Subject: Picking robot for our rental cells

Hello,

We hire out packing cells to food plants, usually for a season. Sites run them hard, wash them daily and sometimes crash them. We need a three-arm delta picking robot that hangs over the belt, picks goods up, turns them and sets them down level. We would take about 200 a year.

It must carry 6 kg, gripper included, and swing it at up to 5 g. The work area is a circle 1200 mm across through 200 mm of height. Over 450 mm of height in all, it may narrow to 650 mm at the bottom. The tool must turn one full turn either way, at 2000°/s anywhere in that area, and the robot must repeat to 0.15 mm. Our grippers fit ISO 9409-1-40-4-M6. Their hose and wires run down the tool's axis and need a clear way of 15 mm.

Our frames have a 580 mm opening and three pairs of M12 bolts, 120° apart. From the robot's centre, one pair is at (163, -270) and (181, -254) mm. Our lifting gear takes 180 kg. The supply is three-phase 200 V, 2.5 kW on average. The control cabinet, with amplifiers and stop circuit, is a separate order.

Sealing must be IP67, at 0 to 45 °C. A fitter on site must be able to change a forearm with hand tools, without opening any sealed room, and set the zero positions with plain gauges. The arms must not drop when power fails. The robot must still know its position after six months unplugged in our store.

We take it that you work as robot builders do: your own machining and assembly, with moulders, forges, foundries, press shops, welders, composite makers, gear cutters, heat treaters and the usual catalogue suppliers within reach.

Regards,
Fleet engineering

**Design reasoning**

**What 6 kg at 5 g asks for**

Lifting the payload at 5 g puts 6 × 9.81 × 6 = 353 N on the flange. The wrist will weigh about 4.7 kg. With level arms in mid-area, each arm carries a third of 10.7 kg × 59 m/s² = 630 N, or 82 Nm at a 390 mm arm.

The edge is worse. With the forearms' share, about 12 kg moves sideways with 590 N. I estimate that a forearm there sees up to 3.7 times the side force, so 2180 N and at most 850 Nm. One rod of a pair may see about 2500 N, because the payload also twists the wrist. Both figures need testing.

**Arm and rod lengths**

The shoulders lie 165 mm from the centre and the wrist balls 74 mm. With 390 mm arms and 900 mm rods I can work 1350 mm across from 650 to 875 mm under the shoulders, narrowing to 750 mm at 1150. The arms then need just under 40° up and 91° down.

Rods of 750 mm would let the work area hang 150 mm higher. At its back edge, though, the front forearm would lean 81° from upright, which the tool's drive could not bear, as shown below.

**Turning the tool without loading the wrist**

A geared motor on the wrist adds 2.2 kg, over a third of the payload, at full acceleration. A telescopic shaft from the base needs about 500 mm of stroke and a sliding spline sealed against wash water.

I hang the motor in a pod between the front rods, 105 mm below the elbow. Its shaft stays parallel to the rods and keeps its length. A universal joint between the front wrist balls turns a 56-tooth pinion and a 92-tooth wheel.

The 3:1 gearhead gives at most 2000 rpm, or 12,000°/s, and the gears make that 7300°/s. The joint turns unevenly, so steady tool speed is limited to 7300 × cos(slant). At 72.5°, the back edge of the 1350 mm area, that leaves 2200°/s. At 81° it would be about 1100.

The price is that only the shaft keeps the pod in line. At 5 g sideways it bends with an estimated 24 Nm, so 24 Nm / 170 mm³ = 141 MPa in a solid 12 mm bar of quenched and tempered 420. Two 7005 B bearings, back to back, take the moment. Their 40° contact angle spreads the load centres to 12 + 36 × tan 40° = 42 mm. A steel sleeve round both floats 1 mm each way, so the shaft takes no rod load.

**Shoulder drives**

Each shoulder has a 130-frame servomotor, 12 Nm at standstill and 46 Nm peak, with a 41:1 cycloidal reducer whose own bearings carry the arm. After losses that is 390 Nm rated. The peak is held to 1450, inside the reducer's 1500. A 10:1 planetary stage would give 460 Nm, short of the 850.

The rotor's own inertia matters too: ½ × 2.15 kg × (0.034² + 0.015²) × 41² = 2.5 kg m². At 5 g on the elbow, 126 rad/s², it takes about 310 Nm. Speed is 4000 / 41 = 98 rpm, or 585°/s.

Eight M10 bolts hold the arm by friction: 8 × 40 kN × 0.15 × 48 mm = 2300 Nm. The reducer's outer case has eight M8, good for about 1800 Nm, with two dowels behind them. Since pilots already centre these parts, the dowels are diamond pins that give way radially.

**Forearms that come off by hand**

At 600 mm to the side a rod tilts asin(600/900) = 42° on its balls. Ordinary spherical rod ends allow about 15°. I use 18 mm balls in open cups, drawn together by two springs at each end of a forearm. Each spring pulls 45 + 3.76 × 21 = 124 N. This also takes up play. The 1 mm acetal liners can be replaced.

The rods are 16 × 10 mm high-modulus carbon tube, 200 GPa. Over 900 mm they buckle at π² × 200,000 × 2726 / 900² = 6600 N. Aluminium of that size would buckle at 2300 N, below the 2500 expected. Steel would hold but weigh 0.68 kg a rod against 0.14. The sockets are 7075-T6, because a pulling rod tries to spread its cup. Their heads are 34 mm across, which leaves a 7 mm wall round the 20 mm cup. Taken as a half ring, it sees 2500 N / 297 mm² + 2500 N × (8.8 mm)² / 5950 mm⁴ = 41 MPa, and at the cup's edge up to 2.4 times that, about 100 MPa. I reckon that anodised 7075 stands some 130 MPa in every cycle. A 4 mm wall would see about 200.

**Castings where rooms must be sealed**

Base, lid, covers, arm ends, pod and wrist housing are sand-cast A356, with the loaded ones tempered to T6. Two hundred sets a year suit sand patterns better than steel dies, and a casting gives closed housings without weld seams. It asks for draft of 1.2° or more, and for machined seats, sealing faces, bores and threads.

The upper arm is a 58 × 4 mm 6061 tube bonded into a cast hub and head. At the hub's mouth it bends with 2180 N × 244 mm / 8580 mm³ = 62 MPa. Cross pins pressed in while the glue is wet set the arm's length and the line of the balls.

The gears and most shafts are turned from steel, and hardened on the teeth and the main seal tracks. Flat panels are laser-cut. Liners and spring bushes are moulded.

**The tool's hollow axis**

The flange is bored 18 mm right through and runs in two preloaded 7908 angular-contact bearings. The wheel clamps their inner rings. Lip seals close both ends of the gear room.

**Bought parts and cables**

Motors, reducers, brakes, encoders, bearings, seals, springs, rods and connectors are bought. The shoulder cables run inside the dish and cross no moving joint. One flexing hybrid cable follows the front arm, loops over the elbow and plugs into the pod.

Four D cells keep the encoder counts: about 12 Ah at under 1 mA is 12,000 h. A capacitor bridges a change of cells.

**Order of assembly and service**

1. Reducers and mounts go into the base from the motor side, since the next housing blocks the other.
2. Arms follow, then motors, wiring, covers and lid.
3. The wrist is built aside and placed on a stand. Each forearm is laid on its balls and its springs are hooked on.
4. The pod's shaft slides into the universal joint before the two lower front springs close round it.
5. Oil is filled to the level plug. Slots for a 6 mm key in hub and base, and a pin hole under the wrist, set the zeros.

**Check against the brief**

- Payload: not yet shown. Of 1450 Nm in each drive, an estimated 850 plus 310 for the rotor leave 290 for the arm, brake disc and pod, whose share must be worked out. For 5 g in every cycle at the edge, the cups see about 100 MPa against some 130, but the studs' 9 mm necks bend with 2500 N × 10.5 mm / 72 mm³ = 365 MPa, and their fatigue limit must be worked out too. A cup or stud that cracks could drop the wrist with its load, so before release both must pass a fatigue test at 2500 N. Drive heating is to be tested.
- Work area: met, 1350 mm across through 225 mm (asked: 1200 and 200) and 500 mm high in all, 750 mm across at the bottom (450 and 650), within shoulder limits of 40° up and 100° down.
- Turning: met, ±360° and 2200°/s at the worst edge against 2000.
- Repeatability of 0.15 mm: to be tested.
- Tool face and way: met, 18 mm throughout against 15.
- Frame: met, the dish is 560 mm across in a 580 mm opening and the six threads match.
- Mass: met, 160 kg against 180.
- Supply: 200 V met; 2.5 kW average to be tested.
- IP67 and 0 to 45 °C: to be tested.
- Forearm change: met, as springs, clips and cups lie outside the sealed rooms. The front one also needs four link screws undone and the pod held.
- Zero setting: met, with 6 mm keys at the shoulders and a pin at the wrist.
- Power failure: met, each brake holds 12 × 41 = 490 Nm at the arm. Wrist, load and forearms' share weigh 118 N. Even with the factor of 3.7, which belongs to side forces, they would ask only 118 N × 3.7 × 0.39 m = 170 Nm; arm and pod add far less.
- Storage: met, about 16 months against six.
- Level set-down: the rod parallelograms provide it; tilt under load is to be tested.
- Washing and crashes: not shown. You must name the cleaners, as alkaline ones attack anodised sockets, and I must work out what a crash breaks first.

Weak spots still open:

- At the back edge the tool's continuous torque falls to an estimated 2.8 Nm, from 5.6 in mid-area; I need your grippers' inertia to judge it.
- The tool has about 0.4° of rotary lost motion, partly from the pod link's pivots. At 21 mm from the axis that is 0.15 mm, so the pivots' play must shrink unless you allow it.
- Liners wear faster in hard work at the edge; a wear test must set their change interval.
- A shoulder may go to its lowest angle only while the other two are down too; the controller must see to that, so it belongs in the cabinet's order.
- The motor spigots need a 0.02 mm fit, which must be gauged.
- The dowels' play means that the zeros must be set again after a crash.

design.py (build123d, millimetres) builds the pieces and their assembly, and ends with product, the parts list, where each made piece names the folder of its shop programs. Its other words: bodies: what moves as one, the first standing still; joins: how the copies of a body hold; joints: a tree, each at 0 in the pose drawn; loops: pins that close a linkage; couples: gears, screws, belts and cables; cables: drawn only; order: each copy with the way it comes from, and how far; show: about six seconds of the product at work; stands: false if it is held, hung or bolted down; mounted: what a wall, door or bench holds; yearly: how many are made in a year; spec: the ratings, loads, sizes and flows of such a product; drives: what moves each axis; tools: tool points with their payload. Part 1 of 4:

FILE: design.py
"""Ceiling delta robot with four axes: three shoulder drives, three rod parallelograms and a shaft-driven wrist."""

import functools
import math
from collections import defaultdict

from build123d import *


# Linkage
SHOULDER_R = 165
ARM_LENGTH = 390
BALL_DROP = 32  # the elbow balls lie this far under the arm tube's axis
ROD_LENGTH = 900
SPAN = 174  # between the two rods of a forearm
WRIST_R = 74
POSE = (-4, -50, -760)  # middle of the wrist balls, from the middle of the shoulders
LIFT_RANGE = (-100, 40)  # the envelope is 1350 across from 650 to 875 under the shoulders, and narrows to 750 at 1150, well short of where the forearms lie in one plane
ARM_TURNS = (0, 120, 240)
BALL_REACH = math.sqrt(ARM_LENGTH**2 - BALL_DROP**2)

# General
DRAFT = 1.2
LEAD_IN = 0.5
NIP = 0.2  # gap that is left under a piece that clamps a bearing's ring
SPOT_DEPTH, PLUG_SEAT_D, PORT_SEAT_D = 1.5, 18, 30  # spot faces for sealing rings
RING_GRIP = 0.008  # a bearing's outer ring is this much larger than the bore that it is pressed into
PITCH = {3: 0.5, 4: 0.7, 5: 0.8, 6: 1, 8: 1.25, 10: 1.5, 12: 1.75, 20: 1.5, 25: 1}  # M20 is a panel socket's thread, M25 a bearing nut's
GASKET_T, GASKET_GAP, LID_GASKET_T, LID_GAP = 2, 1.6, 4, 3.3
GAUGE_D, GAUGE_DEPTH = 6, 8  # slots and a pin hole for the gauges that each axis is mastered by

# Base; heights count from the shoulder axes
RIM_R, RIM_Z, CREASE_Z = 280, 219, 186
FLOOR_R, FLOOR_Z, DISH_WALL, MOUTH_R = 220, 110, 10, 255
FOOT_TURN, FOOT_R, FOOT_TIP, FOOT_ROOT, FOOT_Z, FOOT_TOP = -60, 329, 28, 135, 185, 213
FOOT_HOLES, FOOT_THREAD_D = [(163, -270), (181, -254)], 12  # tapped for the frame's bolts
HOUSING_R, HOUSING_FROM, FLANGE_X, PAD_H = 116, 66, 150, 3
COWL_R, COWL_FROM = 97, 52
FLANGE_TOP, FLANGE_CUT = 160, (16, 32)
COVER_SCREW_R = 104
COVER_SCREWS = [(COVER_SCREW_R * math.cos(math.radians(a)), -COVER_SCREW_R * math.sin(math.radians(a))) for a in range(0, 181, 36)] + [(-COVER_SCREW_R, 75), (COVER_SCREW_R, 75), (-88, 146), (82, 146)]
WINDOW_Z, WINDOW_SIZE = 128, (64, 22)  # cable way from the dish to each motor
PLUG_X, PLUG_D, DRAIN_Z = 112, 10, -119
LEVEL_Z, LEVEL_THREAD_L, LEVEL_HOLE_L = 30, 10, 35  # oil is pumped in at the drain until it shows at the level plug, where the air leaves
WELL_X, WELL_W, WELL_LOW, WELL_Z, WELL_TOP = (78, 132), 210, 72, 113, 176
PORT_AT, PORT_D, PORT_BOSS_D, PORT_Z = (-64, -104), 20, 38, 107  # where the wrist's cable plugs in
BOARD_SIZE, BOARD_HOLES, BOARD_Z = (80, 56), (70, 46), 128
BOARD_INLET, BOARD_OUTLETS = (-30, 0), [(24, 16 - 10 * i) for i in range(4)]
EARTH_AT = (70, 0)

# Lid and panels
LID_R, LID_T, LID_SCREW_R, LID_SCREWS, LID_BOSS_H, LID_TURN = 277, 6, 267, 18, 8, 50
LID_PAD_H, PANEL_T, PANEL_EDGE = 18, 6, 9
LID_EARTH_AT = (35, 72)
MAIN_PANEL, MAIN_PANEL_X = (176, 160), 85
CELL_PANEL, CELL_PANEL_X = (130, 130), -95
SOCKET_PITCH, SOCKET_HOLES, SOCKET_CUT = 70, (32, 103), (35, 86)  # heavy-duty connector housing of size 16B
CELL_HOLES, CELL_CUT = (84, 84), (74, 74)
SOCKET_FLANGE, CELL_FLANGE, FLANGE_GASKET_T, FLANGE_GASKET_GAP = (43, 113), (96, 96), 1.5, 1.2

# Motor cover
COVER_R, COVER_RISE, COVER_L, COVER_EDGE, COVER_WALL, COVER_FLANGE_T, COVER_BOSS_H = 88, 67, 268, 38, 5, 7, 10
COVER_DRAFT, COVER_BLEND = 2, 12

# Reducer and motor mount, measured along the shoulder axis from the arm's middle plane
RATIO = 41
OUTPUT_D, OUTPUT_X, OUTPUT_PILOT_D, HUB_BOLT_R, HUB_BOLTS, HUB_DOWEL_D = 120, 44, 60, 48, 8, 8
SEAL_D, SEAL_X, SEAL_W, LIP_D = 140, 56, 10, 126
PILOT_D, CASE_X, CASE_T, CHAMBER_D = 150, 86, 24, 184
CASE_BOLT_R, CASE_BOLTS, CASE_DOWEL, CASE_DOWEL_DEPTH = 83, 8, (8, 45), 12
HUB_DOWEL_L, HUB_DOWEL_DEPTH = 20, 10.5  # it stands on its hole's floor, and the reducer's blind hole shuts it in
DIAMOND_SHANK_L, DIAMOND_LAND, DIAMOND_ANGLE, DIAMOND_PLAY, DIAMOND_GRIP, DIAMOND_LEAD = 10, 2, 30, 0.04, 0.02, 0.8  # the pilots centre reducer and hub, so their dowels are diamond pins
RING_LEAD_L, RING_LEAD_ANGLE = 3, 20  # the chamber's mouth is wider than the mount's O-ring
MOUNT_L = FLANGE_X - CASE_X - CASE_T
MOUNT_RING_Z, MOUNT_OIL_Z, MOUNT_BOLT_Z, MOUNT_BOLT_SEAT_D = 25, 17, 31, 14.5

# Shoulder motor, measured from its flange: 130 square, spigot 110, four M8 on 145
MOTOR_W, MOTOR_CORNER_R, MOTOR_SPIGOT_D, MOTOR_SPIGOT_L, MOTOR_BOLT_R, MOTOR_FLANGE_T = 130, 80.5, 110, 8, 72.5, 12
FRONT_L, STACK_L, REAR_L = 40, 100, 42
STACK_SPIGOT_D, WINDING_ROOM_D, TIE_R = 114, 108, 63
FRONT_BEARING_Z, REAR_BEARING_Z, WAVE_GAP = 9, 24, 2
MOTOR_SEAL, WEEP_D, WEEP_Z = (24, 40, 7), 5, 4.5  # oil that passes the seal runs off by the weep hole, ahead of the bearing
REAR_Z = FRONT_L + STACK_L
BRAKE_Z, BRAKE_L, BRAKE_SCREW_R = REAR_Z + REAR_L, 36, 44
ENCODER_Z, ENCODER_L, ENCODER_SCREW_R, ENCODER_TURN = BRAKE_Z + BRAKE_L, 22, 32, 45
ENCODER_SEAT_L, ENCODER_FLAT, ENCODER_THREAD_L, ENCODER_HUB_L = 12, 4.2, 9, 17
BRAKE_PILOT_R, ENCODER_PILOT_R = 20, 16  # the brake is centred in the rear shield, and the encoder in the brake
SHAFT_NOSE, SHAFT_NOSE_D, SHAFT_THREAD_L, ROTOR_Z = -46, 22, 17, FRONT_L + 2
DRIVE_KEY, DRIVE_KEY_Z = (6, 6, 28), -28
BRAKE_KEY, BRAKE_KEY_Z, BRAKE_SEAT_D = (6, 6, 20), BRAKE_Z + 18, 18
CAP_R, CAP_L, CAP_WALL, CAP_EAR_W, CAP_PLUG_Z = 55, 68, 3, 11, BRAKE_L + 13
CAP_SLOT_W, PLUG_HEIGHT, PLUG_REACH = 15, 16, 22  # the cap slides over the stalk of the encoder's socket, whose thread stands outside it
POWER_SOCKET_Z, LEAD_WAY_D, LEAD_WAY_L, TERMINAL_H, TERMINAL_HOLES = 19, 22, 27, 25, (28, 28)

# Upper arm
HUB_R, HUB_FROM, HUB_FLOOR, HUB_POCKET_R, HUB_CAP_T, HUB_CAP_SCREW_R = 88, -46, 28, 70, 3, 81
HUB_RING, HUB_GROOVE_W, HUB_GROOVE_DEPTH = (145, 2.5), 3.3, 1.9  # the O-ring under the cap
NECK_END, NECK_R, CLIP_X, CLIP_Z = 145, 35, -122, -42
TUBE_D, TUBE_WALL, NECK_FLOOR, GLUE_GAP = 58, 4, 80, 0.15
TUBE_END_GAP = 1  # the tube touches neither floor, so the cross pins alone set the arm's length
HEAD_W, HEAD_T, HEAD_R, HEAD_L, HEAD_FLOOR, HEAD_EDGE = 122, 28, 33, 58, 11, 7
HEAD_FACE = BALL_REACH + HEAD_T / 2
TUBE_FROM = NECK_FLOOR + TUBE_END_GAP
TUBE_L = HEAD_FACE - HEAD_FLOOR - TUBE_END_GAP - TUBE_FROM
ARM_PIN_D, HUB_PIN_AT, HUB_PIN_L, HEAD_PIN_AT, HEAD_PIN_L = 6, 105, 70, 43, 65  # cross pins keep the balls' line parallel to the shoulder's axis

# Ball joints and forearms
BALL_D, BALL_PLAY, STUD_NECK_D, STUD_COLLAR_D, STUD_FLATS, STUD_THREAD_D, STUD_THREAD_L = 18, 0.1, 9, 20, 17, 12, 19
STUD_RELIEF_D, STUD_RELIEF_L = 9.4, 3.5
STUD_COLLAR_L, STUD_CONE_END, STUD_BLEND = 5, 13, 8
STUD_L = (SPAN - HEAD_W) / 2
CUP_D, CUP_FACE, SOCKET_HEAD_D, SOCKET_D, SCALLOP = 20, 2, 34, 20, (26, 56)  # the head leaves the cup a wall of 7, for 2500 N in every cycle
SOCKET_BLEND = 5  # between a socket's head and its shank
PEG_D, PEG_GRIP, PEG_BORE, PEG_END = 4, 0.1, 2.4, 16.7  # the liner's hollow peg is pressed into a hole through the cup, by which a punch pushes it out
ELBOW_SOCKET_L, ELBOW_SOCKET_FLOOR, WRIST_SOCKET_L, WRIST_SOCKET_FLOOR = 163, 117, 122, 78  # the floors that the rods stand on
ROD_D, ROD_BORE = 16, 10
SPRING_AT, SPRING_PIN_D, SPRING_PIN_L, BUSH_FROM, BUSH_L, BUSH_D, BUSH_FLANGE = 70, 6, 46, 10, 9.3, 8, (13, 6.9)
SPRING_OFF, SPRING_WIRE, SPRING_D, SPRING_BODY, SPRING_COILS = 18, 2.2, 15, 80, 26
CLIP_GROOVE_D, CLIP_T = 5, 0.7

# Pod link
PIVOT_AT, PIVOT_D, LINK_GAP, LINK_T, LINK_H, LINK_WAIST = 105, 8, 44, 8, 25, 18
LINK_BOLTS, SPACER_THREAD_L = (-107, -45, 45, 107), 9.5
LINK_SEATS = (-SPAN / 2, 0, SPAN / 2)
BLOCK_L, BLOCK_W, BLOCK_H, BLOCK_R, BLOCK_FLOOR, BLOCK_SUNK = 14, 12, 8.5, 3, 1.5, 6.5  # plain bearings of the pivots
BLOCK_LEAD, BLOCK_GRIP, BLOCK_PLAY, LINK_FLOAT = 0.3, 0.04, 0.15, (-4, 1)  # the right-hand blocks slide, so that the link doesn't prop the rods against their springs
PIVOT_PLAY, PIVOT_END_PLAY = 0.1, 0.1  # a pressed block closes on its journal, and swells when warm and wet

# Pod, measured from its pivot: y inward, z up along the rods
POD_W, POD_TOP, POD_BOTTOM, POD_FRONT, POD_SEAM, POD_BACK, POD_WALL = 82, -58, -272, -62, -38, 44, 5
POD_SHOULDER, POD_TOP_W = -92, 54
POD_NECK_T, POD_EYE_R = 28, 11
POD_MOTOR_Z, POD_MOTOR_W, POD_MOTOR_L, POD_ENCODER_D, POD_ENCODER_L = -232, 60, 112, 50, 24  # 60 frame servomotor
GEARHEAD_RATIO, GEARHEAD_L, GEARHEAD_FLANGE_T = 3, 47, 12  # its planetary gearhead
POD_PILOT_D, POD_PILOT_L, POD_BOLT_R, POD_THREAD_L = 50, 3, 35, 10  # square output flange of a 60 frame planetary gearhead
POD_SHAFT_D, POD_SHAFT_L, POD_COLLAR_D, POD_COLLAR_L = 14, 35, 17, 5  # its shaft, measured from that face
POD_SCREWS, POD_BOSS_R, POD_BOSS_L = [(side * x, z) for side in (-1, 1) for x, z in ((36, -106), (34, -247))], 4.5, 15
POD_KEY, POD_KEY_Z, POD_BOLT_Z, POD_PLUG_AT = (5, 5, 25), -20, POD_MOTOR_Z - 30, (13, GEARHEAD_L + 40)
POD_BORE_D, POD_BORE_TOP, POD_SEAL = 52, POD_MOTOR_Z - POD_PILOT_L - 0.5, (30, 52, 5)
POD_FLOAT, POD_BORE_PLAY, POD_LIP_D = 1, 0.03, 42  # the bearings' sleeve slides in that bore
POD_RING, POD_GROOVE_W, POD_GROOVE_DEPTH = (49, 1.5), 2.1, 1.2  # the O-ring that keeps the sleeve from creeping round
POD_NOTCH_W, POD_SCREW_SEAT = 8, 7
POD_PORT_AT, POD_PORT_TILT, POD_PORT_BOSS_D, POD_PORT_SEAT_D, POD_PORT_WALL, POD_COVER_WALL = (0, -58, -73), 35, 34, 40, 7, 4
POD_GASKET_T, POD_GASKET_GAP = 1, 0.8
SHAFT_D = 12
COUPLING_D, COUPLING_TOP, COUPLING_L, COUPLING_BORE_L, COUPLING_LAP, COUPLING_NECK_D = 25, POD_MOTOR_Z - POD_PILOT_L - POD_FLOAT, 66, 34, 30, 17
COUPLING_MOUTH, KEYWAY_R, RUN_OUT_Z = (18, 2.5), 9.3, (-30, -33)
NUT_D, NUT_T, NUT_FACE_D, NUT_HOLE_R, NUT_HOLE_D = 38, 4, 31, 16.5, 3  # the nut that preloads the spindle's bearings
NUT_RELIEF_D, NUT_RELIEF_Z = 23.6, (-NUT_T - 1, -NUT_T + 0.5)
SLEEVE_D, SLEEVE_L, SLEEVE_LAP = 15, 86, 45
YOKE_R, YOKE_L, YOKE_THROAT, YOKE_BORE, YOKE_SPIGOT_L, YOKE_PIN_AT, YOKE_PIN_D = 21.5, 40, 25, 12, 12, 34, 4
YOKE_GAP, YOKE_T, YOKE_HUB_R, YOKE_HUB_FROM, YOKE_BEND_R, THROAT_R = 31, 14, 11, 30, 15, 10
YOKE_EYE_R, EYE_BLEND = 10, 4
NEEDLE_CUP_D, CROSS_SPAN = 15, 40  # a stock journal cross, 15 x 40 over its cups
TRUNNION_D, TRUNNION_END, CROSS_SHOULDER_D, CROSS_SHOULDER_END, CROSS_BODY_D = 8, 18, 10, 10, 16
CUP_CLIP_D, CUP_CLIP_T, CUP_GROOVE_D = 18, 1, 13.4
SHAFT_TOP = COUPLING_TOP - COUPLING_L + COUPLING_LAP
SHAFT_L = SHAFT_TOP + (ROD_LENGTH - PIVOT_AT) - (YOKE_L + SLEEVE_L - SLEEVE_LAP)

# Wrist, measured from the middle of its six balls
WRIST_BODY_R, WRIST_TOP, WRIST_KNEE, WRIST_NOSE_R, WRIST_NOSE_Z, WRIST_BOTTOM = 77, -12, -66, 61, -90, -108
POST_IN, POST_OUT, POST_TOP, POST_BEVEL, RIB_T, BAY_Z, BAY_L, LOBE_R = 39, 86, 12, 5, 10, -36, 130, 42
POST_BACK, POST_STOCK, HORN_BLEND, GUSSET_R = 34, 2, 11, 92  # neighbouring posts are one horn, on a thick wall and a gusset
DECK_Z, DECK_R, WRIST_LID_T, WRIST_LID_SCREW_R, LID_BOSS_R, LID_BOSS_TOP = -56, 63, 6, 58, 24, -40.5
PINION_SEAL, NECK_SEAL, FLANGE_SEAL = (14, 24, 7), (22, 30, 4), (50, 58, 4)
WRIST_LID_SCREWS, WRIST_LID_DOWELS = range(0, 360, 60), (30, 150)
DECK_BLEND, LID_LOBE_R, LOBE_SCREW_R, LOBE_SCREWS = 10, 40, 35, (-135, -45)
MODULE, PINION_TEETH, WHEEL_TEETH, BACKLASH, WHEEL_Z, WHEEL_T = 1, 56, 92, 0.04, -64, 7
WRIST_RATIO = WHEEL_TEETH / PINION_TEETH
CHAMBER_Z, CHAMBER_R, PINION_ROOM_R, HUB_WAY_D, PINION_FLOAT = -65, 53, 30, 56, 0.1
OUTPUT_BEARING_Z, RETAINER_D, RETAINER_SCREW_R, RETAINER_SCREWS = -102, 86, 36, 6
WHEEL_SCREW_R, WHEEL_SEAT_Z, WHEEL_RECESS, WHEEL_WINDOW_R, WHEEL_WINDOW_D = 16, -67, 4, 33, 14
HOLLOW_D, HOLLOW_TOP = 18, -49  # the gripper's hose and wires pass down the tool's axis
WRIST_GAUGE_AT = (0, 52)  # a gauge plate on the tool flange is pinned here
TOOL_Z, TOOL_D, TOOL_T, TOOL_BOLT_R, TOOL_PILOT_D, TOOL_PILOT_L, TOOL_HOLE_L = -122, 50, 19, 20, 25, 6, 10  # ISO 9409-1-40-4-M6
WRIST_CABLE_D = 11

BEARINGS = {"608": (8, 22, 7), "6204": (20, 47, 14), "6205": (25, 52, 15), "6902": (15, 28, 7), "7005": (25, 47, 12), "7908": (40, 62, 12)}
UP = (Align.CENTER, Align.CENTER, Align.MIN)
DOWN = (Align.CENTER, Align.CENTER, Align.MAX)


# Features that many pieces share


def polar(r, angle):
    return r * math.cos(math.radians(angle)), r * math.sin(math.radians(angle))


def circle_of(r, count, start=0):
    return [polar(r, start + 360 * i / count) for i in range(count)]


def corners(w, h, x=0):
    return [(x + i * w / 2, j * h / 2) for i in (-1, 1) for j in (-1, 1)]


def lean(height):
    """How far a drafted wall moves over a height."""
    return height * math.tan(math.radians(DRAFT))


def above(z):
    """A face at height z that looks up."""
    return Plane.XY.offset(z)


def below(z):
    """A face at height z that looks down; its y is mirrored."""
    return Plane((0, 0, z), x_dir=(1, 0, 0), z_dir=(0, 0, -1))


def section(points):
    """Half section of a turned shape from (r, z); a third number is the radius of the arc that ends there."""
    with BuildSketch(Plane.XZ) as half:
        with BuildLine():
            for a, b in zip(points, [*points[1:], points[0]]):
                if len(b) > 2:
                    RadiusArc(a[:2], b[:2], b[2])
                else:
                    Line(a[:2], b[:2])
        make_face()
    return half.sketch


def holes(face, points, d, depth):
    with Locations(face), Locations(*points):
        Cylinder(d / 2, depth, align=DOWN, mode=Mode.SUBTRACT)


def tapped(face, points, d, depth):
    """Blind threads, with the core hole three pitches deeper."""
    holes(face, points, d, depth)
    holes(face, points, d - PITCH[d], depth + 3 * PITCH[d])


def seats(face, points, d, depth):
    """Bores with a lead-in."""
    holes(face, points, d, depth)
    with Locations(face), Locations(*points):
        Cone(d / 2, d / 2 + LEAD_IN, LEAD_IN, align=DOWN, mode=Mode.SUBTRACT)


def keyway(z, r, key):
    """DIN 6885 keyway on the +x side of a shaft of radius r."""
    with BuildSketch(Plane((r, 0, z), x_dir=(0, 0, 1), z_dir=(1, 0, 0))) as slot:
        SlotOverall(key[2], key[0])
    extrude(slot.sketch, amount=-(key[1] / 2 + 0.5), mode=Mode.SUBTRACT)


def octagon(z):
    with BuildSketch(above(z)) as shape:
        RegularPolygon(MOTOR_W / 2, 8, major_radius=False, rotation=22.5)
    return shape.sketch


def gear_outline(teeth, z):
    """Involute teeth of 20 degrees, the first on +x."""
    pitch_r = MODULE * teeth / 2
    base_r, root_r, tip_r = pitch_r * math.cos(math.radians(20)), pitch_r - 1.25 * MODULE, pitch_r + MODULE

    def half_tooth(r):
        pressure = math.acos(min(base_r / r, 1))
        return math.degrees((math.pi * MODULE / 2 - BACKLASH) / (2 * pitch_r) + math.tan(math.radians(20)) - math.radians(20) - math.tan(pressure) + pressure)

    with BuildLine() as tooth:
        for side in (-1, 1):
            ThreePointArc(*[polar(r, side * half_tooth(r)) for r in (root_r, pitch_r, tip_r)])
        RadiusArc(polar(tip_r, -half_tooth(tip_r)), polar(tip_r, half_tooth(tip_r)), -tip_r)
        RadiusArc(polar(root_r, half_tooth(root_r)), polar(root_r, 360 / teeth - half_tooth(root_r)), -root_r)
    return above(z) * Face(Wire([edge.rotate(Axis.Z, 360 * i / teeth) for i in range(teeth) for edge in tooth.edges()]))


# Base, lid and covers


def drive_plane(x):
    """Across the first shoulder's axis, x from the arm's middle plane."""
    return Plane((x, -SHOULDER_R, 0), x_dir=(0, 1, 0), z_dir=(1, 0, 0))


def u_block(r, top, x0, x1):
    """A drafted, round-bottomed block about the first shoulder's axis, x0 to x1 long at its lowest line."""
    with BuildPart() as block:
        with BuildSketch(drive_plane(x0 - 10)):
            with BuildLine():
                x, y = polar(r, -DRAFT)
                ThreePointArc((-x, y), (0, -r), (x, y))
                Polyline((x, y), (x + lean(top - y), top), (-x - lean(top - y), top), (-x, y))
            make_face()
        extrude(amount=x1 - x0 + 20)
        with BuildSketch(Plane.XZ):
            Polygon((x0, -r), (x1, -r), (x1 + lean(top + r), top), (x0 - lean(top + r), top), align=None)
        extrude(amount=2 * SHOULDER_R, mode=Mode.INTERSECT)
    return block.part


def flange_outline(plane):
    """The face that a motor cover is screwed to."""
    with BuildSketch(plane) as face:
        with BuildLine():
            ThreePointArc((-HOUSING_R, 0), (0, -HOUSING_R), (HOUSING_R, 0))
            Polyline((HOUSING_R, 0), (HOUSING_R, FLANGE_TOP - FLANGE_CUT[1]), (HOUSING_R - FLANGE_CUT[0], FLANGE_TOP), (-HOUSING_R, FLANGE_TOP), (-HOUSING_R, 0))
        make_face()
        fillet(face.vertices().filter_by(lambda v: v.Y > 1), 12)
    return face.sketch


def cover_notch(grow):
    """The room that a cover takes out of the dish; grown, it leaves the wall behind that room."""
    side, low = HOUSING_R + 6 + grow, FLOOR_Z - 10
    with BuildPart() as notch:
        with BuildSketch(drive_plane(FLANGE_X - PAD_H - grow - 5)):
            Polygon((-200, low), (side, low), (side - 1, FLANGE_TOP - FLANGE_CUT[1] + grow / 2), (side - 2 * FLANGE_CUT[0], FLANGE_TOP + FLANGE_CUT[1] + grow / 2 + 10), (-200, FLANGE_TOP + FLANGE_CUT[1] + grow / 2 + 10), align=None)
        extrude(amount=200)
        with BuildSketch(Plane.XZ):
            back = FLANGE_X - PAD_H - grow
            Polygon((back - lean(FLANGE_TOP - low), low), (400, low), (400, RIM_Z), (back + lean(RIM_Z - FLANGE_TOP), RIM_Z), align=None)
        extrude(amount=400, mode=Mode.INTERSECT)
        revolve(section([(100, low), (400, low), (400, FOOT_Z + grow), (RIM_R - 5, FOOT_Z + grow), (100, FLANGE_TOP + grow)]), Axis.Z, mode=Mode.INTERSECT)
    return notch.part


def foot_outline():
    """One of the three faces that the robot is bolted up by."""
    with BuildSketch(above(FOOT_TOP)) as foot:
        Polygon((FOOT_R, -FOOT_TIP), (FOOT_R, FOOT_TIP), (RIM_R - 40, FOOT_ROOT), (RIM_R - 40, -FOOT_ROOT), align=None, rotation=FOOT_TURN)
    return foot.sketch


def thrice(shape):
    return [shape.rotate(Axis.Z, turn) for turn in ARM_TURNS]


@functools.cache
def base_casting():
    """Dish, feet and the three drive housings, without the faces and bores that are machined."""
    with BuildPart() as foot:
        extrude(foot_outline(), amount=FOOT_Z - FOOT_TOP, taper=DRAFT)
    with BuildPart() as housing:
        add(u_block(HOUSING_R, FOOT_Z + 2, HOUSING_FROM, FLANGE_X - PAD_H - lean(FLANGE_TOP + HOUSING_R)))
        fillet([e for e in housing.faces().sort_by(Axis.X)[0].edges() if e.center().Z < FOOT_Z], 12)
    with BuildPart() as room:
        cone_top = (MOUTH_R - lean(RIM_Z - 171), 171)
        revolve(section([(0, FLOOR_Z + DISH_WALL), (FLOOR_R - 6, FLOOR_Z + DISH_WALL), cone_top, (MOUTH_R, RIM_Z), (0, RIM_Z)]), Axis.Z)
        add(thrice(cover_notch(DISH_WALL + 2)), mode=Mode.SUBTRACT)
    with BuildPart() as well:  # over each reducer, in front of the cable window
        with BuildSketch(drive_plane(WELL_X[0])) as saddle:
            right = [(WELL_W / 2, WELL_TOP), (WELL_W / 2, WELL_LOW), (78, WELL_LOW), (35, WELL_Z)]
            Polygon(*right, *[(-y, z) for y, z in reversed(right)], align=None)
            fillet(saddle.vertices(), 10)
        extrude(amount=WELL_X[1] - WELL_X[0], dir=(1, 0, 0))
        fillet([edge for end in (0, -1) for edge in well.faces().sort_by(Axis.X)[end].edges()], 6)
    with BuildPart() as base:
        revolve(section([(0, FLOOR_Z), (FLOOR_R, FLOOR_Z), (RIM_R - lean(RIM_Z - CREASE_Z), CREASE_Z), (RIM_R, RIM_Z), (0, RIM_Z)]), Axis.Z)
        fillet([e for e in base.edges().filter_by(GeomType.CIRCLE) if e.center().Z < RIM_Z - 1], 24)
        add(thrice(cover_notch(0)), mode=Mode.SUBTRACT)
        add(thrice(foot.part))
        add(thrice(housing.part))
        add(thrice(u_block(COWL_R, CREASE_Z, COWL_FROM, HOUSING_FROM + 15)))
        add(room.part, mode=Mode.SUBTRACT)
        add(thrice(well.part), mode=Mode.SUBTRACT)
        with Locations(*[Rot(0, 0, turn) for turn in ARM_TURNS]), Locations((PLUG_X, -SHOULDER_R, DRAIN_Z)):
            Cone(15, 18, 12, align=UP)
        with Locations(above(FLOOR_Z + DISH_WALL)), Locations(*corners(*BOARD_HOLES), EARTH_AT):
            Cone(7, 5, BOARD_Z - FLOOR_Z - DISH_WALL, align=UP)
        with Locations((*PORT_AT, PORT_Z)):
            Cone(PORT_BOSS_D / 2, PORT_BOSS_D / 2 + 2, FLOOR_Z - PORT_Z, align=UP)
    return base.part


CASE_BOLT_POINTS, CASE_DOWELS = circle_of(CASE_BOLT_R, CASE_BOLTS, 22.5), circle_of(CASE_BOLT_R, 2)
CHAMBER_MOUTH_R = CHAMBER_D / 2 + RING_LEAD_L * math.tan(math.radians(RING_LEAD_ANGLE))
LEVEL_FACE = Plane((PLUG_X, -SHOULDER_R - HOUSING_R - 1, LEVEL_Z), z_dir=(0, -1, 0)).location
COWL_GAUGE = [(COWL_FROM + side * GAUGE_D, -SHOULDER_R) for side in (-1, 1)]  # a key in this slot and in the hub's holds the arm's tube level


def make_base():
    with BuildPart() as base:
        add(base_casting())
        for turn in ARM_TURNS:
            face, floor, seal_floor = (Rot(0, 0, turn) * drive_plane(x).location for x in (FLANGE_X, CASE_X, SEAL_X + SEAL_W))
            extrude(flange_outline(Plane(face)), amount=-14)
            holes(face, [(0, 0)], CHAMBER_D, FLANGE_X - CASE_X)
            with Locations(face):
                Cone(CHAMBER_D / 2, CHAMBER_MOUTH_R, RING_LEAD_L, align=DOWN, mode=Mode.SUBTRACT)
            seats(floor, [(0, 0)], PILOT_D, CASE_X - SEAL_X - SEAL_W)
            seats(seal_floor, [(0, 0)], SEAL_D, SEAL_W)
            holes(seal_floor, [(0, 0)], LIP_D, SEAL_X + SEAL_W - OUTPUT_X)
            tapped(floor, CASE_BOLT_POINTS, 8, 21)
            holes(floor, CASE_DOWELS, CASE_DOWEL[0], CASE_DOWEL_DEPTH)
            tapped(face, COVER_SCREWS, 6, 11)
            with BuildSketch(Plane(face)):
                with Locations((0, WINDOW_Z)):
                    SlotOverall(*WINDOW_SIZE)
            extrude(amount=-22, mode=Mode.SUBTRACT)
            for boss, y, wall in ((above(WELL_Z), -SHOULDER_R, 24), (below(DRAIN_Z), SHOULDER_R, 30)):
                holes(Rot(0, 0, turn) * boss.location, [(PLUG_X, y)], PLUG_D, wall)
                holes(Rot(0, 0, turn) * boss.location, [(PLUG_X, y)], PLUG_SEAT_D, SPOT_DEPTH)
            holes(Rot(0, 0, turn) * LEVEL_FACE, [(0, 0)], PLUG_D, LEVEL_THREAD_L)
            holes(Rot(0, 0, turn) * LEVEL_FACE, [(0, 0)], PLUG_D - 1, LEVEL_HOLE_L)
            with BuildSketch(Plane(Rot(0, 0, turn) * Pos(0, 0, GAUGE_DEPTH - COWL_R))):
                with Locations((COWL_FROM, -SHOULDER_R)):
                    SlotCenterToCenter(math.dist(*COWL_GAUGE), GAUGE_D)
            extrude(amount=-GAUGE_DEPTH - 1, mode=Mode.SUBTRACT)
            holes(Rot(0, 0, turn) * Pos(0, 0, FOOT_TOP), FOOT_HOLES, FOOT_THREAD_D, FOOT_TOP - FOOT_Z)
        tapped(above(RIM_Z), circle_of(LID_SCREW_R, LID_SCREWS, LID_TURN), 6, 12)
        tapped(above(BOARD_Z), corners(*BOARD_HOLES), 3, 8)
        tapped(above(BOARD_Z), [EARTH_AT], 5, 11)
        holes(above(FLOOR_Z + DISH_WALL), [PORT_AT], PORT_D, FLOOR_Z + DISH_WALL - PORT_Z)
        holes(above(PORT_Z + SPOT_DEPTH), [PORT_AT], PORT_SEAT_D, SPOT_DEPTH)
    return base.part


def panel_screws(size):
    w, h = size[0] - 2 * PANEL_EDGE, size[1] - 2 * PANEL_EDGE
    return corners(w, h) + [(0, -h / 2), (0, h / 2)]


def panel_opening(size):
    return size[0] - 4 * PANEL_EDGE, size[1] - 4 * PANEL_EDGE


@functools.cache
def lid_casting():
    with BuildPart() as lid:
        Cone(LID_R, LID_R - 1, LID_T, align=UP)
        with Locations(*circle_of(LID_SCREW_R, LID_SCREWS)):
            Cone(13, 9, LID_BOSS_H, align=UP)
        for size, x in ((MAIN_PANEL, MAIN_PANEL_X), (CELL_PANEL, CELL_PANEL_X)):
            with BuildSketch():
                with Locations((x, 0)):
                    RectangleRounded(size[0] + 4, size[1] + 4, 12)
            extrude(amount=LID_PAD_H, taper=5)
            fillet(lid.edges(Select.NEW).filter_by_position(Axis.Z, LID_T, LID_T), 4)
            with BuildSketch():
                with Locations((x, 0)):
                    RectangleRounded(*panel_opening(size), 10)
            extrude(amount=LID_PAD_H, taper=-2, mode=Mode.SUBTRACT)
    return lid.part


def make_lid():
    with BuildPart() as lid:
        add(lid_casting())
        holes(above(LID_BOSS_H), circle_of(LID_SCREW_R, LID_SCREWS), 6.6, LID_BOSS_H)
        for size, x in ((MAIN_PANEL, MAIN_PANEL_X), (CELL_PANEL, CELL_PANEL_X)):
            tapped(above(LID_PAD_H), [(x + u, v) for u, v in panel_screws(size)], 5, 10)
        tapped(below(0), [(LID_EARTH_AT[0], -LID_EARTH_AT[1])], 5, 11)
    return lid.part


def make_lid_gasket():
    with BuildPart() as gasket:
        with BuildSketch():
            Circle(RIM_R - 1)
            Circle(MOUTH_R + 1, mode=Mode.SUBTRACT)
        extrude(amount=LID_GASKET_T)
        holes(above(LID_GASKET_T), circle_of(LID_SCREW_R, LID_SCREWS), 6.6, LID_GASKET_T)
    return gasket.part


def panel_gasket(size):
    with BuildPart() as gasket:
        with BuildSketch():
            RectangleRounded(*size, 10)
            RectangleRounded(*[v + 2 for v in panel_opening(size)], 11, mode=Mode.SUBTRACT)
        extrude(amount=GASKET_T)
        holes(above(GASKET_T), panel_screws(size), 5.5, GASKET_T)
    return gasket.part


def panel(size, places, cut_out, screws):
    with BuildPart() as plate:
        with BuildSketch():
            RectangleRounded(*size, 10)
            with Locations(*[(x, 0) for x in places]):
                RectangleRounded(*cut_out, 3, mode=Mode.SUBTRACT)
        extrude(amount=PANEL_T)
        holes(above(PANEL_T), panel_screws(size), 5.5, PANEL_T)
        holes(above(PANEL_T), [p for x in places for p in corners(*screws, x)], 4, PANEL_T)
    return plate.part


def make_connector_panel():
    return panel(MAIN_PANEL, (-SOCKET_PITCH / 2, SOCKET_PITCH / 2), SOCKET_CUT, SOCKET_HOLES)


def make_battery_panel():
    return panel(CELL_PANEL, (0,), CELL_CUT, CELL_HOLES)


def make_connector_gasket():
    return panel_gasket(MAIN_PANEL)


def make_battery_gasket():
    return panel_gasket(CELL_PANEL)


def make_battery_board():
    with BuildPart() as board:
        with BuildSketch():
            Rectangle(*BOARD_SIZE)
        extrude(amount=1.6)
        holes(above(1.6), corners(*BOARD_HOLES), 3.2, 1.6)
    return board.part


def cover_dome(wall):
    """The oblong shell of a motor cover, or with a wall the room in it."""
    with BuildPart() as dome:
        with BuildSketch():
            with Locations((0, COVER_RISE / 2)):
                SlotCenterToCenter(COVER_RISE, 2 * (COVER_R - wall), rotation=90)
        extrude(amount=COVER_L - wall, taper=COVER_DRAFT)
        fillet(dome.faces().sort_by(Axis.Z)[-1].edges(), COVER_EDGE - wall)
    return dome.part


@functools.cache
def cover_casting():
    with BuildPart() as cover:
        Box(400, 400, COVER_FLANGE_T, align=UP)
        add(cover_dome(0))
        fillet(cover.faces().filter_by(Plane.XY).sort_by(Axis.Z)[1].inner_wires()[0].edges(), COVER_BLEND)
        extrude(flange_outline(Plane.XY), amount=COVER_L, taper=DRAFT, mode=Mode.INTERSECT)
        with Locations(*COVER_SCREWS):
            Cone(10.5, 8, COVER_BOSS_H, align=UP)
        add(cover_dome(COVER_WALL), mode=Mode.SUBTRACT)
    return cover.part


def make_motor_cover():
    with BuildPart() as cover:
        add(cover_casting())
        holes(above(COVER_BOSS_H), COVER_SCREWS, 6.6, COVER_BOSS_H)
    return cover.part


def make_cover_gasket():
    with BuildPart() as gasket:
        with BuildSketch():
            add(flange_outline(Plane.XY))
            with Locations((0, COVER_RISE / 2)):
                SlotCenterToCenter(COVER_RISE, 2 * (COVER_R - COVER_WALL), rotation=90, mode=Mode.SUBTRACT)
            Circle(CHAMBER_D / 2 + 2, mode=Mode.SUBTRACT)
        extrude(amount=GASKET_T)
        holes(above(GASKET_T), COVER_SCREWS, 6.6, GASKET_T)
    return gasket.part


# Shoulder drive

# The mount's two bores and the motor's spigot centre the input gear within 0.02: they are fine-turned to H7 and h6
MOUNT_R = CHAMBER_D / 2 - 0.05
MOUNT_OUTSIDE = [(89.5, 0), (90, 0.5), (90, 19), (MOUNT_R, 21), (MOUNT_R, MOUNT_RING_Z - 2), (89.6, MOUNT_RING_Z - 2), (89.6, MOUNT_RING_Z + 2), (MOUNT_R, MOUNT_RING_Z + 2), (MOUNT_R, MOUNT_L - 0.5), (MOUNT_R - 0.5, MOUNT_L)]
MOUNT_INSIDE = [(MOTOR_SPIGOT_D / 2 + 0.6, MOUNT_L), (MOTOR_SPIGOT_D / 2, MOUNT_L - 1.5), (MOTOR_SPIGOT_D / 2, 12), (PILOT_D / 2, 12), (PILOT_D / 2, 0.5), (PILOT_D / 2 + 0.5, 0)]


def make_motor_mount():
    with BuildPart() as mount:
        revolve(section(MOUNT_OUTSIDE + MOUNT_INSIDE), Axis.Z)
        holes(above(MOUNT_L), CASE_BOLT_POINTS, 9, MOUNT_L)
        holes(above(MOUNT_L), CASE_BOLT_POINTS, MOUNT_BOLT_SEAT_D, MOUNT_L - MOUNT_BOLT_Z)
        holes(below(0), CASE_DOWELS, CASE_DOWEL[0] + 0.2, CASE_DOWEL_DEPTH)  # either way round, the oil ways stand upright
        tapped(above(MOUNT_L), circle_of(MOTOR_BOLT_R, 4, 45), 8, 16)
        with Locations((0, 0, MOUNT_OIL_Z - 1)):  # ways for the oil and for the air above it
            Cylinder(2.5, CHAMBER_D, rotation=(90, 0, 0), mode=Mode.SUBTRACT)
    return mount.part


SPIGOT_R, STACK_R = MOTOR_SPIGOT_D / 2 - 0.01, STACK_SPIGOT_D / 2 - 0.02
SHIELD_R = MOTOR_W / 2 / math.cos(math.radians(22.5)) + 0.5
FRONT_OUTSIDE = [(SPIGOT_R - 0.5, -MOTOR_SPIGOT_L), (SPIGOT_R, 0.5 - MOTOR_SPIGOT_L), (SPIGOT_R, -5.6), (53, -5.6), (53, -2.3), (SPIGOT_R, -2.3), (SPIGOT_R, 0), (MOTOR_CORNER_R, 0), (MOTOR_CORNER_R, MOTOR_FLANGE_T), (SHIELD_R, MOTOR_FLANGE_T), (SHIELD_R, FRONT_L), (STACK_R, FRONT_L), (STACK_R, FRONT_L + 2.3), (STACK_R - 0.5, FRONT_L + 2.8)]
FRONT_SEAT_END = FRONT_BEARING_Z + BEARINGS["6205"][2]
FRONT_INSIDE = [(WINDING_ROOM_D / 2, FRONT_L + 2.8), (WINDING_ROOM_D / 2, FRONT_SEAT_END), (26.5, FRONT_SEAT_END), (26, FRONT_SEAT_END - 0.5), (26, FRONT_BEARING_Z), (22, FRONT_BEARING_Z), (22, 1), (17, 1), (17, -1), (20, -1), (20, 0.5 - MOTOR_SPIGOT_L), (20.5, -MOTOR_SPIGOT_L)]
TIES, CAP_SCREWS = circle_of(TIE_R, 4, 22.5), circle_of(TIE_R, 4, 67.5)

def make_front_shield():
    with BuildPart() as shield:
        revolve(section(FRONT_OUTSIDE + FRONT_INSIDE), Axis.Z)
        with BuildPart(mode=Mode.INTERSECT):
            with Locations((0, 0, MOTOR_FLANGE_T)):
                Box(MOTOR_W, MOTOR_W, MOTOR_FLANGE_T + MOTOR_SPIGOT_L, align=DOWN)
            extrude(octagon(MOTOR_FLANGE_T), amount=FRONT_L)
        holes(above(MOTOR_FLANGE_T), circle_of(MOTOR_BOLT_R, 4, 45), 9, MOTOR_FLANGE_T)
        tapped(above(FRONT_L), TIES, 6, 13)
        holes(Plane.XZ.offset(MOTOR_W / 2), [(0, WEEP_Z)], WEEP_D, MOTOR_W / 2)  # it points down
    return shield.part


REAR_OUTSIDE = [(STACK_R - 0.5, -2.8), (STACK_R, -2.3), (STACK_R, 0), (SHIELD_R, 0), (SHIELD_R, REAR_L)]
REAR_INSIDE = [(BRAKE_PILOT_R, REAR_L), (BRAKE_PILOT_R, REAR_BEARING_Z + 14 + WAVE_GAP), (23.5, REAR_BEARING_Z + 14 + WAVE_GAP), (23.5, REAR_BEARING_Z + 0.5), (24, REAR_BEARING_Z), (WINDING_ROOM_D / 2, REAR_BEARING_Z), (WINDING_ROOM_D / 2, -2.8)]
BRAKE_SCREWS, BRAKE_LEAD_AT = circle_of(BRAKE_SCREW_R, 3, 30), (0, 42)
TERMINAL_FACE = Plane((0, MOTOR_W / 2, POWER_SOCKET_Z), x_dir=(0, 0, -1), z_dir=(0, 1, 0)).location


def make_rear_shield():
    with BuildPart() as shield:
        revolve(section(REAR_OUTSIDE + REAR_INSIDE), Axis.Z)
        extrude(octagon(-5), amount=REAR_L + 5, mode=Mode.INTERSECT)
        holes(above(REAR_L), TIES, 6.6, REAR_L)
        holes(above(REAR_L), [BRAKE_LEAD_AT], 6.6, REAR_L - REAR_BEARING_Z)
        tapped(above(REAR_L), BRAKE_SCREWS, 5, 11)
        tapped(above(REAR_L), CAP_SCREWS, 4, 11)
        holes(TERMINAL_FACE, [(0, 0)], LEAD_WAY_D, LEAD_WAY_L)
        tapped(TERMINAL_FACE, corners(*TERMINAL_HOLES), 3, 7)
    return shield.part


REAR_SEAT_Z = REAR_Z + REAR_BEARING_Z
NOSE_R, TRACK_R, TRACK_FROM, TRACK_TO = SHAFT_NOSE_D / 2 - 0.01, MOTOR_SEAL[0] / 2 - 0.01, -8.5, FRONT_BEARING_Z - 2  # the hardened track lies below the bearing's seat, so the bearing passes clear of it
MOTOR_SHAFT = [(0, SHAFT_NOSE), (NOSE_R - 0.5, SHAFT_NOSE), (NOSE_R, SHAFT_NOSE + 0.5), (NOSE_R, TRACK_FROM - 2.5), (TRACK_R, TRACK_FROM), (TRACK_R, TRACK_TO), (12.505, FRONT_BEARING_Z - 0.5), (12.505, FRONT_SEAT_END),
               (16, FRONT_SEAT_END), (16, FRONT_SEAT_END + 2), (18, FRONT_SEAT_END + 4), (18, ROTOR_Z), (15.015, ROTOR_Z), (15.015, REAR_Z - 2), (13.5, REAR_Z), (13.5, REAR_SEAT_Z), (10.005, REAR_SEAT_Z), (10.005, REAR_SEAT_Z + 14), (8.99, REAR_SEAT_Z + 15.5), (8.99, ENCODER_Z - 1), (4.99, ENCODER_Z - 1), (4.99, ENCODER_Z + ENCODER_SEAT_L - 0.5), (4.49, ENCODER_Z + ENCODER_SEAT_L), (0, ENCODER_Z + ENCODER_SEAT_L)]


def make_motor_shaft():
    with BuildPart() as shaft:
        revolve(section(MOTOR_SHAFT), Axis.Z)
        keyway(DRIVE_KEY_Z, SHAFT_NOSE_D / 2, DRIVE_KEY)
        keyway(BRAKE_KEY_Z, BRAKE_SEAT_D / 2, BRAKE_KEY)
        with Locations((ENCODER_FLAT + 1, 0, ENCODER_Z)):
            Box(2, 10, ENCODER_SEAT_L, align=UP, mode=Mode.SUBTRACT)
        tapped(below(SHAFT_NOSE), [(0, 0)], 8, SHAFT_THREAD_L)
        tapped(above(ENCODER_Z + ENCODER_SEAT_L), [(0, 0)], 4, ENCODER_THREAD_L)
    return shaft.part


def cap_dome(wall):
    with BuildPart() as dome:
        Cone(CAP_R - wall, CAP_R - wall - lean(CAP_L - wall), CAP_L - wall, align=UP)
        fillet(dome.faces().sort_by(Axis.Z)[-1].edges(), 8 - wall)
    return dome.part


def cap_slot():
    """Open at the rim, and round-ended about the encoder's socket."""
    with BuildPart() as slot:
        with BuildSketch(Plane.YZ.rotated((0, 0, ENCODER_TURN))):
            with BuildLine():
                x, z = polar(CAP_SLOT_W / 2, DRAFT)
                ThreePointArc((-x, CAP_PLUG_Z + z), (0, CAP_PLUG_Z + CAP_SLOT_W / 2), (x, CAP_PLUG_Z + z))
                Polyline((x, CAP_PLUG_Z + z), (x + lean(CAP_PLUG_Z + z), 0), (-x - lean(CAP_PLUG_Z + z), 0), (-x, CAP_PLUG_Z + z))
            make_face()
        extrude(amount=CAP_R + 1)
    return slot.part


def make_encoder_cap():
    with BuildPart() as cap:
        with BuildSketch():
            for angle in (67.5, 157.5):
                SlotCenterToCenter(2 * TIE_R, CAP_EAR_W, rotation=angle)
        extrude(amount=CAP_WALL)
        add(cap_dome(0))
        add([cap_dome(CAP_WALL), cap_slot()], mode=Mode.SUBTRACT)
        holes(above(CAP_WALL), CAP_SCREWS, 4.5, CAP_WALL)
    return cap.part


# Upper arm

HUB_BOLT_POINTS, HUB_DOWEL_AT, HUB_CAP_SCREWS = circle_of(HUB_BOLT_R, HUB_BOLTS, 22.5), (-HUB_BOLT_R, 0), circle_of(HUB_CAP_SCREW_R, 6, 30)
HUB_GAUGE = [(0, side * GAUGE_D - HUB_R) for side in (-1, 1)]
TUBE_PINS = (HUB_PIN_AT - TUBE_FROM, HEAD_FACE - HEAD_PIN_AT - TUBE_FROM)
HUB_GROOVE_R = HUB_RING[0] / 2


def hub_casting(stock=0):
    """The drum with its neck; stock lies on the faces that are machined."""
    top, bottom = OUTPUT_X + stock, HUB_FROM - stock
    with BuildPart() as hub:
        revolve(section([(0, bottom), (HUB_R - lean(-bottom), bottom), (HUB_R, 0), (HUB_R - lean(top), top), (0, top)]), Axis.Z)
        with BuildPart(Plane.YZ):
            with Locations((0, 0, -NECK_END - stock)):
                Cone(NECK_R - lean(stock), NECK_R + lean(NECK_END - HUB_POCKET_R), NECK_END - HUB_POCKET_R + stock, align=UP)
            with Locations((0, 0, -HUB_R - 14)):
                Cone(NECK_R, NECK_R + 7, 28, align=UP)
        with Locations((CLIP_X, 0, CLIP_Z - stock)):
            Cone(8 - stock / 4, 12, 14 + stock, align=UP)
        with Locations((0, 0, bottom)):
            Cone(HUB_POCKET_R + 0.05 * stock, HUB_POCKET_R - 3.7 + 0.05 * stock, HUB_FLOOR - HUB_FROM, align=UP, mode=Mode.SUBTRACT)
    return hub.part


def make_arm_hub():
    with BuildPart() as hub:
        add(hub_casting())
        revolve(section([(0, OUTPUT_X), (OUTPUT_PILOT_D / 2 - 0.02, OUTPUT_X), (OUTPUT_PILOT_D / 2 - 0.02, OUTPUT_X + 3.5), (OUTPUT_PILOT_D / 2 - 0.52, OUTPUT_X + 4), (0, OUTPUT_X + 4)]), Axis.Z)
        holes(above(OUTPUT_X), HUB_BOLT_POINTS, 11, OUTPUT_X - HUB_FLOOR)
        holes(above(OUTPUT_X), [HUB_DOWEL_AT], HUB_DOWEL_D, HUB_DOWEL_DEPTH)
        tapped(below(HUB_FROM), HUB_CAP_SCREWS, 5, 11)
        with BuildSketch(above(HUB_FROM)):
            Circle(HUB_GROOVE_R + HUB_GROOVE_W)
            Circle(HUB_GROOVE_R, mode=Mode.SUBTRACT)
        extrude(amount=HUB_GROOVE_DEPTH, mode=Mode.SUBTRACT)
        tapped(below(CLIP_Z), [(CLIP_X, 0)], 4, 8)
        seats(Plane((-NECK_END, 0, 0), z_dir=(-1, 0, 0)), [(0, 0)], TUBE_D + GLUE_GAP, NECK_END - NECK_FLOOR)
        holes(above(OUTPUT_X), [(-HUB_PIN_AT, 0)], ARM_PIN_D, 2 * OUTPUT_X)
        with BuildSketch(above(OUTPUT_X)):
            with Locations((0, -HUB_R)):
                SlotCenterToCenter(math.dist(*HUB_GAUGE), GAUGE_D, rotation=90)
        extrude(amount=-GAUGE_DEPTH, mode=Mode.SUBTRACT)
    return hub.part


def make_hub_cap():
    with BuildPart() as cap:
        Cylinder(HUB_R - 1, HUB_CAP_T, align=UP)
        holes(above(HUB_CAP_T), HUB_CAP_SCREWS, 5.5, HUB_CAP_T)
    return cap.part


def make_arm_tube():
    with BuildPart() as tube:
        with BuildSketch():
            Circle(TUBE_D / 2)
            Circle(TUBE_D / 2 - TUBE_WALL, mode=Mode.SUBTRACT)
        extrude(amount=TUBE_L)
        holes(Plane.YZ.offset(TUBE_D / 2), [(0, z) for z in TUBE_PINS], ARM_PIN_D, TUBE_D)
    return tube.part


def head_casting(stock=0):
    """The triangular crosshead and its collar; z runs from its face toward the hub."""
    half, shoulder = HEAD_W / 2 + 2, 16 - BALL_DROP
    r = HEAD_R + 1
    tangent = math.degrees(math.atan2(shoulder, half) + math.acos(r / math.hypot(half, shoulder)))
    with BuildPart() as head:
        with BuildSketch(above(HEAD_EDGE)) as outline:
            with BuildLine():
                ThreePointArc(polar(r, tangent), (0, r), polar(r, 180 - tangent))
                Polyline(polar(r, 180 - tangent), (-half, shoulder), (-half, -BALL_DROP - 13), (half, -BALL_DROP - 13), (half, shoulder), polar(r, tangent))
            make_face()
            fillet(outline.vertices().filter_by(lambda v: abs(v.X) > r), 7)
        extrude(outline.sketch, amount=HEAD_T - HEAD_EDGE, taper=DRAFT)
        extrude(outline.sketch, amount=-HEAD_EDGE, taper=20)
        for end in (0, -1):
            fillet(head.faces().sort_by(Axis.Z)[end].edges(), 3)
        with Locations((0, 0, HEAD_T - 5)):
            Cone(HEAD_R, HEAD_R - lean(HEAD_L + stock - HEAD_T + 5), HEAD_L + stock - HEAD_T + 5, align=UP)
    return head.part


def make_arm_head():
    with BuildPart() as head:
        add(head_casting())
        Box(HEAD_W, 200, 200, mode=Mode.INTERSECT)
        seats(above(HEAD_L), [(0, 0)], TUBE_D + GLUE_GAP, HEAD_L - HEAD_FLOOR)
        holes(Plane.YZ.offset(HEAD_R), [(0, HEAD_PIN_AT)], ARM_PIN_D, 2 * HEAD_R)
        for side in (-1, 1):
            tapped(Plane((side * HEAD_W / 2, -BALL_DROP, HEAD_T / 2), z_dir=(side, 0, 0)), [(0, 0)], STUD_THREAD_D, STUD_THREAD_L + 2)
    return head.part


# Ball joints and forearms

BALL_R, STUD_R = (BALL_D - BALL_PLAY) / 2, STUD_THREAD_D / 2
STUD_CONE = math.atan2((STUD_COLLAR_D - STUD_NECK_D) / 2, STUD_CONE_END - STUD_COLLAR_L)
BLEND_L = STUD_BLEND * math.tan(STUD_CONE / 2)
STUD = [(0, -STUD_THREAD_L), (STUD_R - 1.2, -STUD_THREAD_L), (STUD_R, 1.2 - STUD_THREAD_L), (STUD_R, -STUD_RELIEF_L), (STUD_RELIEF_D / 2, -STUD_RELIEF_L), (STUD_RELIEF_D / 2, 0), (STUD_COLLAR_D / 2, 0), (STUD_COLLAR_D / 2, STUD_COLLAR_L),
        (STUD_NECK_D / 2 + BLEND_L * math.sin(STUD_CONE), STUD_CONE_END - BLEND_L * math.cos(STUD_CONE)), (STUD_NECK_D / 2, STUD_CONE_END + BLEND_L, STUD_BLEND),
        (STUD_NECK_D / 2, STUD_L - math.sqrt(BALL_R**2 - STUD_NECK_D**2 / 4)), (BALL_R, STUD_L, -BALL_R), (0, STUD_L + BALL_R, -BALL_R)]


def make_ball_stud():
    with BuildPart() as stud:
        revolve(section(STUD), Axis.Z)
        with Locations((STUD_FLATS / 2 + 2, 0, 0), (-STUD_FLATS / 2 - 2, 0, 0)):
            Box(4, STUD_COLLAR_D, 10, align=UP, mode=Mode.SUBTRACT)
    return stud.part


def socket_profile(length):
    r, head = SOCKET_D / 2, SOCKET_HEAD_D / 2
    slant = math.degrees(math.acos((r + SOCKET_BLEND) / (head + SOCKET_BLEND)))
    blend_end = polar(head + SOCKET_BLEND, slant)[1]
    return [(0, -head), (head, 0, -head), (*polar(head, slant), -head), (r, blend_end, SOCKET_BLEND), (r, length - 0.5), (r - 0.5, length), (0, length)]


def socket(length, floor, pivot=False):
    """A rod end: the cup opens toward +x, the rod leaves along +z."""
    with BuildPart() as end:
        revolve(section(socket_profile(length)), Axis.Z)
        with BuildSketch(Plane.XZ):
            Polygon((CUP_FACE, -SOCKET_HEAD_D), (SOCKET_HEAD_D, -SOCKET_HEAD_D), (SOCKET_HEAD_D, SCALLOP[1]), (SOCKET_D / 2, SCALLOP[1]), (CUP_FACE, SCALLOP[0]), align=None)
        extrude(amount=SOCKET_HEAD_D, both=True, mode=Mode.SUBTRACT)
        with Locations(Plane.YZ):
            add(cup_plug(), mode=Mode.SUBTRACT)
            Cylinder(PEG_D / 2, SOCKET_HEAD_D, align=DOWN, mode=Mode.SUBTRACT)
        holes(above(length), [(0, 0)], ROD_D + GLUE_GAP, length - floor)
        holes(Plane.XZ.offset(SOCKET_D / 2), [(0, SPRING_AT)], SPRING_PIN_D, SOCKET_D)
        if pivot:
            holes(Plane.XZ.offset(SOCKET_D / 2), [(0, PIVOT_AT)], PIVOT_D, SOCKET_D)
    return end.part


def cup_plug(r=CUP_D / 2):
    with BuildPart() as plug:
        revolve(section([(0, -r), (r, 0, -r), (r, CUP_FACE), (0, CUP_FACE)]), Axis.Z)
    return plug.part


def make_elbow_socket():
    return socket(ELBOW_SOCKET_L, ELBOW_SOCKET_FLOOR)


def make_pivot_socket():
    return socket(ELBOW_SOCKET_L, ELBOW_SOCKET_FLOOR, pivot=True)


def make_wrist_socket():
    return socket(WRIST_SOCKET_L, WRIST_SOCKET_FLOOR)


def make_cup_liner():
    """A thin shell that the cup backs right up to its mouth."""
    r, cup, peg, bore = BALL_D / 2, CUP_D / 2, (PEG_D + PEG_GRIP) / 2, PEG_BORE / 2
    outside = [(bore, -PEG_END), (peg - 0.2, -PEG_END), (peg, 0.5 - PEG_END), (peg, -math.sqrt(cup**2 - peg**2)), (cup, 0, -cup), (cup, CUP_FACE)]
    inside = [(r + LEAD_IN, CUP_FACE), (r, CUP_FACE - LEAD_IN), (r, 0), (bore, -math.sqrt(r**2 - bore**2), r)]
    with BuildPart() as liner:
        revolve(section(outside + inside), Axis.Z)
    return liner.part


def mirrored(half):
    """A turned profile that is the same at both ends, from its upper half."""
    return [(r, -z) for r, z in reversed(half)] + half


GROOVE_AT = BUSH_FROM + BUSH_L + 0.2
SPRING_PIN = mirrored([(3.01, 9), (2.97, 9.5), (2.97, GROOVE_AT), (CLIP_GROOVE_D / 2, GROOVE_AT), (CLIP_GROOVE_D / 2, GROOVE_AT + 0.8), (2.97, GROOVE_AT + 0.8), (2.97, SPRING_PIN_L / 2 - 0.5), (2.47, SPRING_PIN_L / 2), (0, SPRING_PIN_L / 2)])
PIVOT_END, PIVOT_JOURNAL_R = LINK_GAP / 2 + BLOCK_SUNK - BLOCK_FLOOR - PIVOT_END_PLAY, (PIVOT_D - PIVOT_PLAY) / 2
PIVOT_PIN = mirrored([(4.01, 13), (PIVOT_JOURNAL_R, 13.5), (PIVOT_JOURNAL_R, PIVOT_END - 0.5), (PIVOT_JOURNAL_R - 0.5, PIVOT_END), (0, PIVOT_END)])
LINK_SPACER = mirrored([(2.5, 8), (4.5, 10), (4.5, LINK_GAP / 2 - 0.3), (4.2, LINK_GAP / 2), (0, LINK_GAP / 2)])


def make_spring_pin():
    with BuildPart() as pin:
        revolve(section(SPRING_PIN), Axis.Z)
    return pin.part


def make_spring_bush():
    """Its nose is pressed into a spring's eye, and its flared foot finds the pin."""
    r, flange, nose, (_, height) = SPRING_PIN_D / 2, BUSH_FLANGE[0] / 2, BUSH_D / 2, BUSH_FLANGE
    with BuildPart() as bush:
        revolve(section([(r + 1, 0), (flange, 0), (flange - 0.1, height), (nose, height), (nose, BUSH_L - 0.6), (nose - 0.2, BUSH_L), (r + 0.05, BUSH_L), (r + 0.15, 1.5)]), Axis.Z)
    return bush.part


def make_pivot_pin():
    with BuildPart() as pin:
        revolve(section(PIVOT_PIN), Axis.Z)
    return pin.part


def make_link_spacer():
    with BuildPart() as spacer:
        revolve(section(LINK_SPACER), Axis.Z)
        for face in (above(LINK_GAP / 2), below(-LINK_GAP / 2)):
            tapped(face, [(0, 0)], 5, SPACER_THREAD_L)
    return spacer.part


def link_pockets():
    """Two pockets that grip their blocks, and the longer one in which the third slides."""
    with BuildSketch() as pockets:
        with Locations(*[(x, 0) for x in LINK_SEATS[:2]]):
            RectangleRounded(BLOCK_L - BLOCK_GRIP, BLOCK_W - BLOCK_GRIP, BLOCK_R)
        with Locations((LINK_SEATS[2] + sum(LINK_FLOAT) / 2, 0)):
            RectangleRounded(BLOCK_L + LINK_FLOAT[1] - LINK_FLOAT[0], BLOCK_W + BLOCK_PLAY, BLOCK_R)
    return pockets.sketch


def make_link_plate():
    edge = sorted([(x, LINK_H / 2) for x in LINK_SEATS] + [(x, LINK_WAIST / 2) for x in LINK_BOLTS])
    flare = math.degrees(math.atan2(LINK_H - LINK_WAIST, 2 * (LINK_BOLTS[-1] - LINK_SEATS[-1])))
    x, y = polar(LINK_WAIST / 2, 90 - flare)
    edge[0], edge[-1] = (LINK_BOLTS[0] - x, y), (LINK_BOLTS[-1] + x, y)
    with BuildPart() as plate:
        with BuildSketch() as outline:
            with BuildLine():
                for side in (-1, 1):
                    Polyline(*[(u, side * v) for u, v in edge])
                    ThreePointArc(*[(side * (LINK_BOLTS[-1] + u), v) for u, v in ((x, y), (LINK_WAIST / 2, 0), (x, -y))])
            make_face()
            fillet(outline.vertices().filter_by(lambda v: abs(v.X) < LINK_BOLTS[-1]), 60)
        extrude(amount=LINK_T, dir=(0, 0, -1))
        extrude(link_pockets(), amount=-BLOCK_SUNK, mode=Mode.SUBTRACT)
        holes(Plane.XY, [(x, 0) for x in LINK_BOLTS], 5.5, LINK_T)
    return plate.part
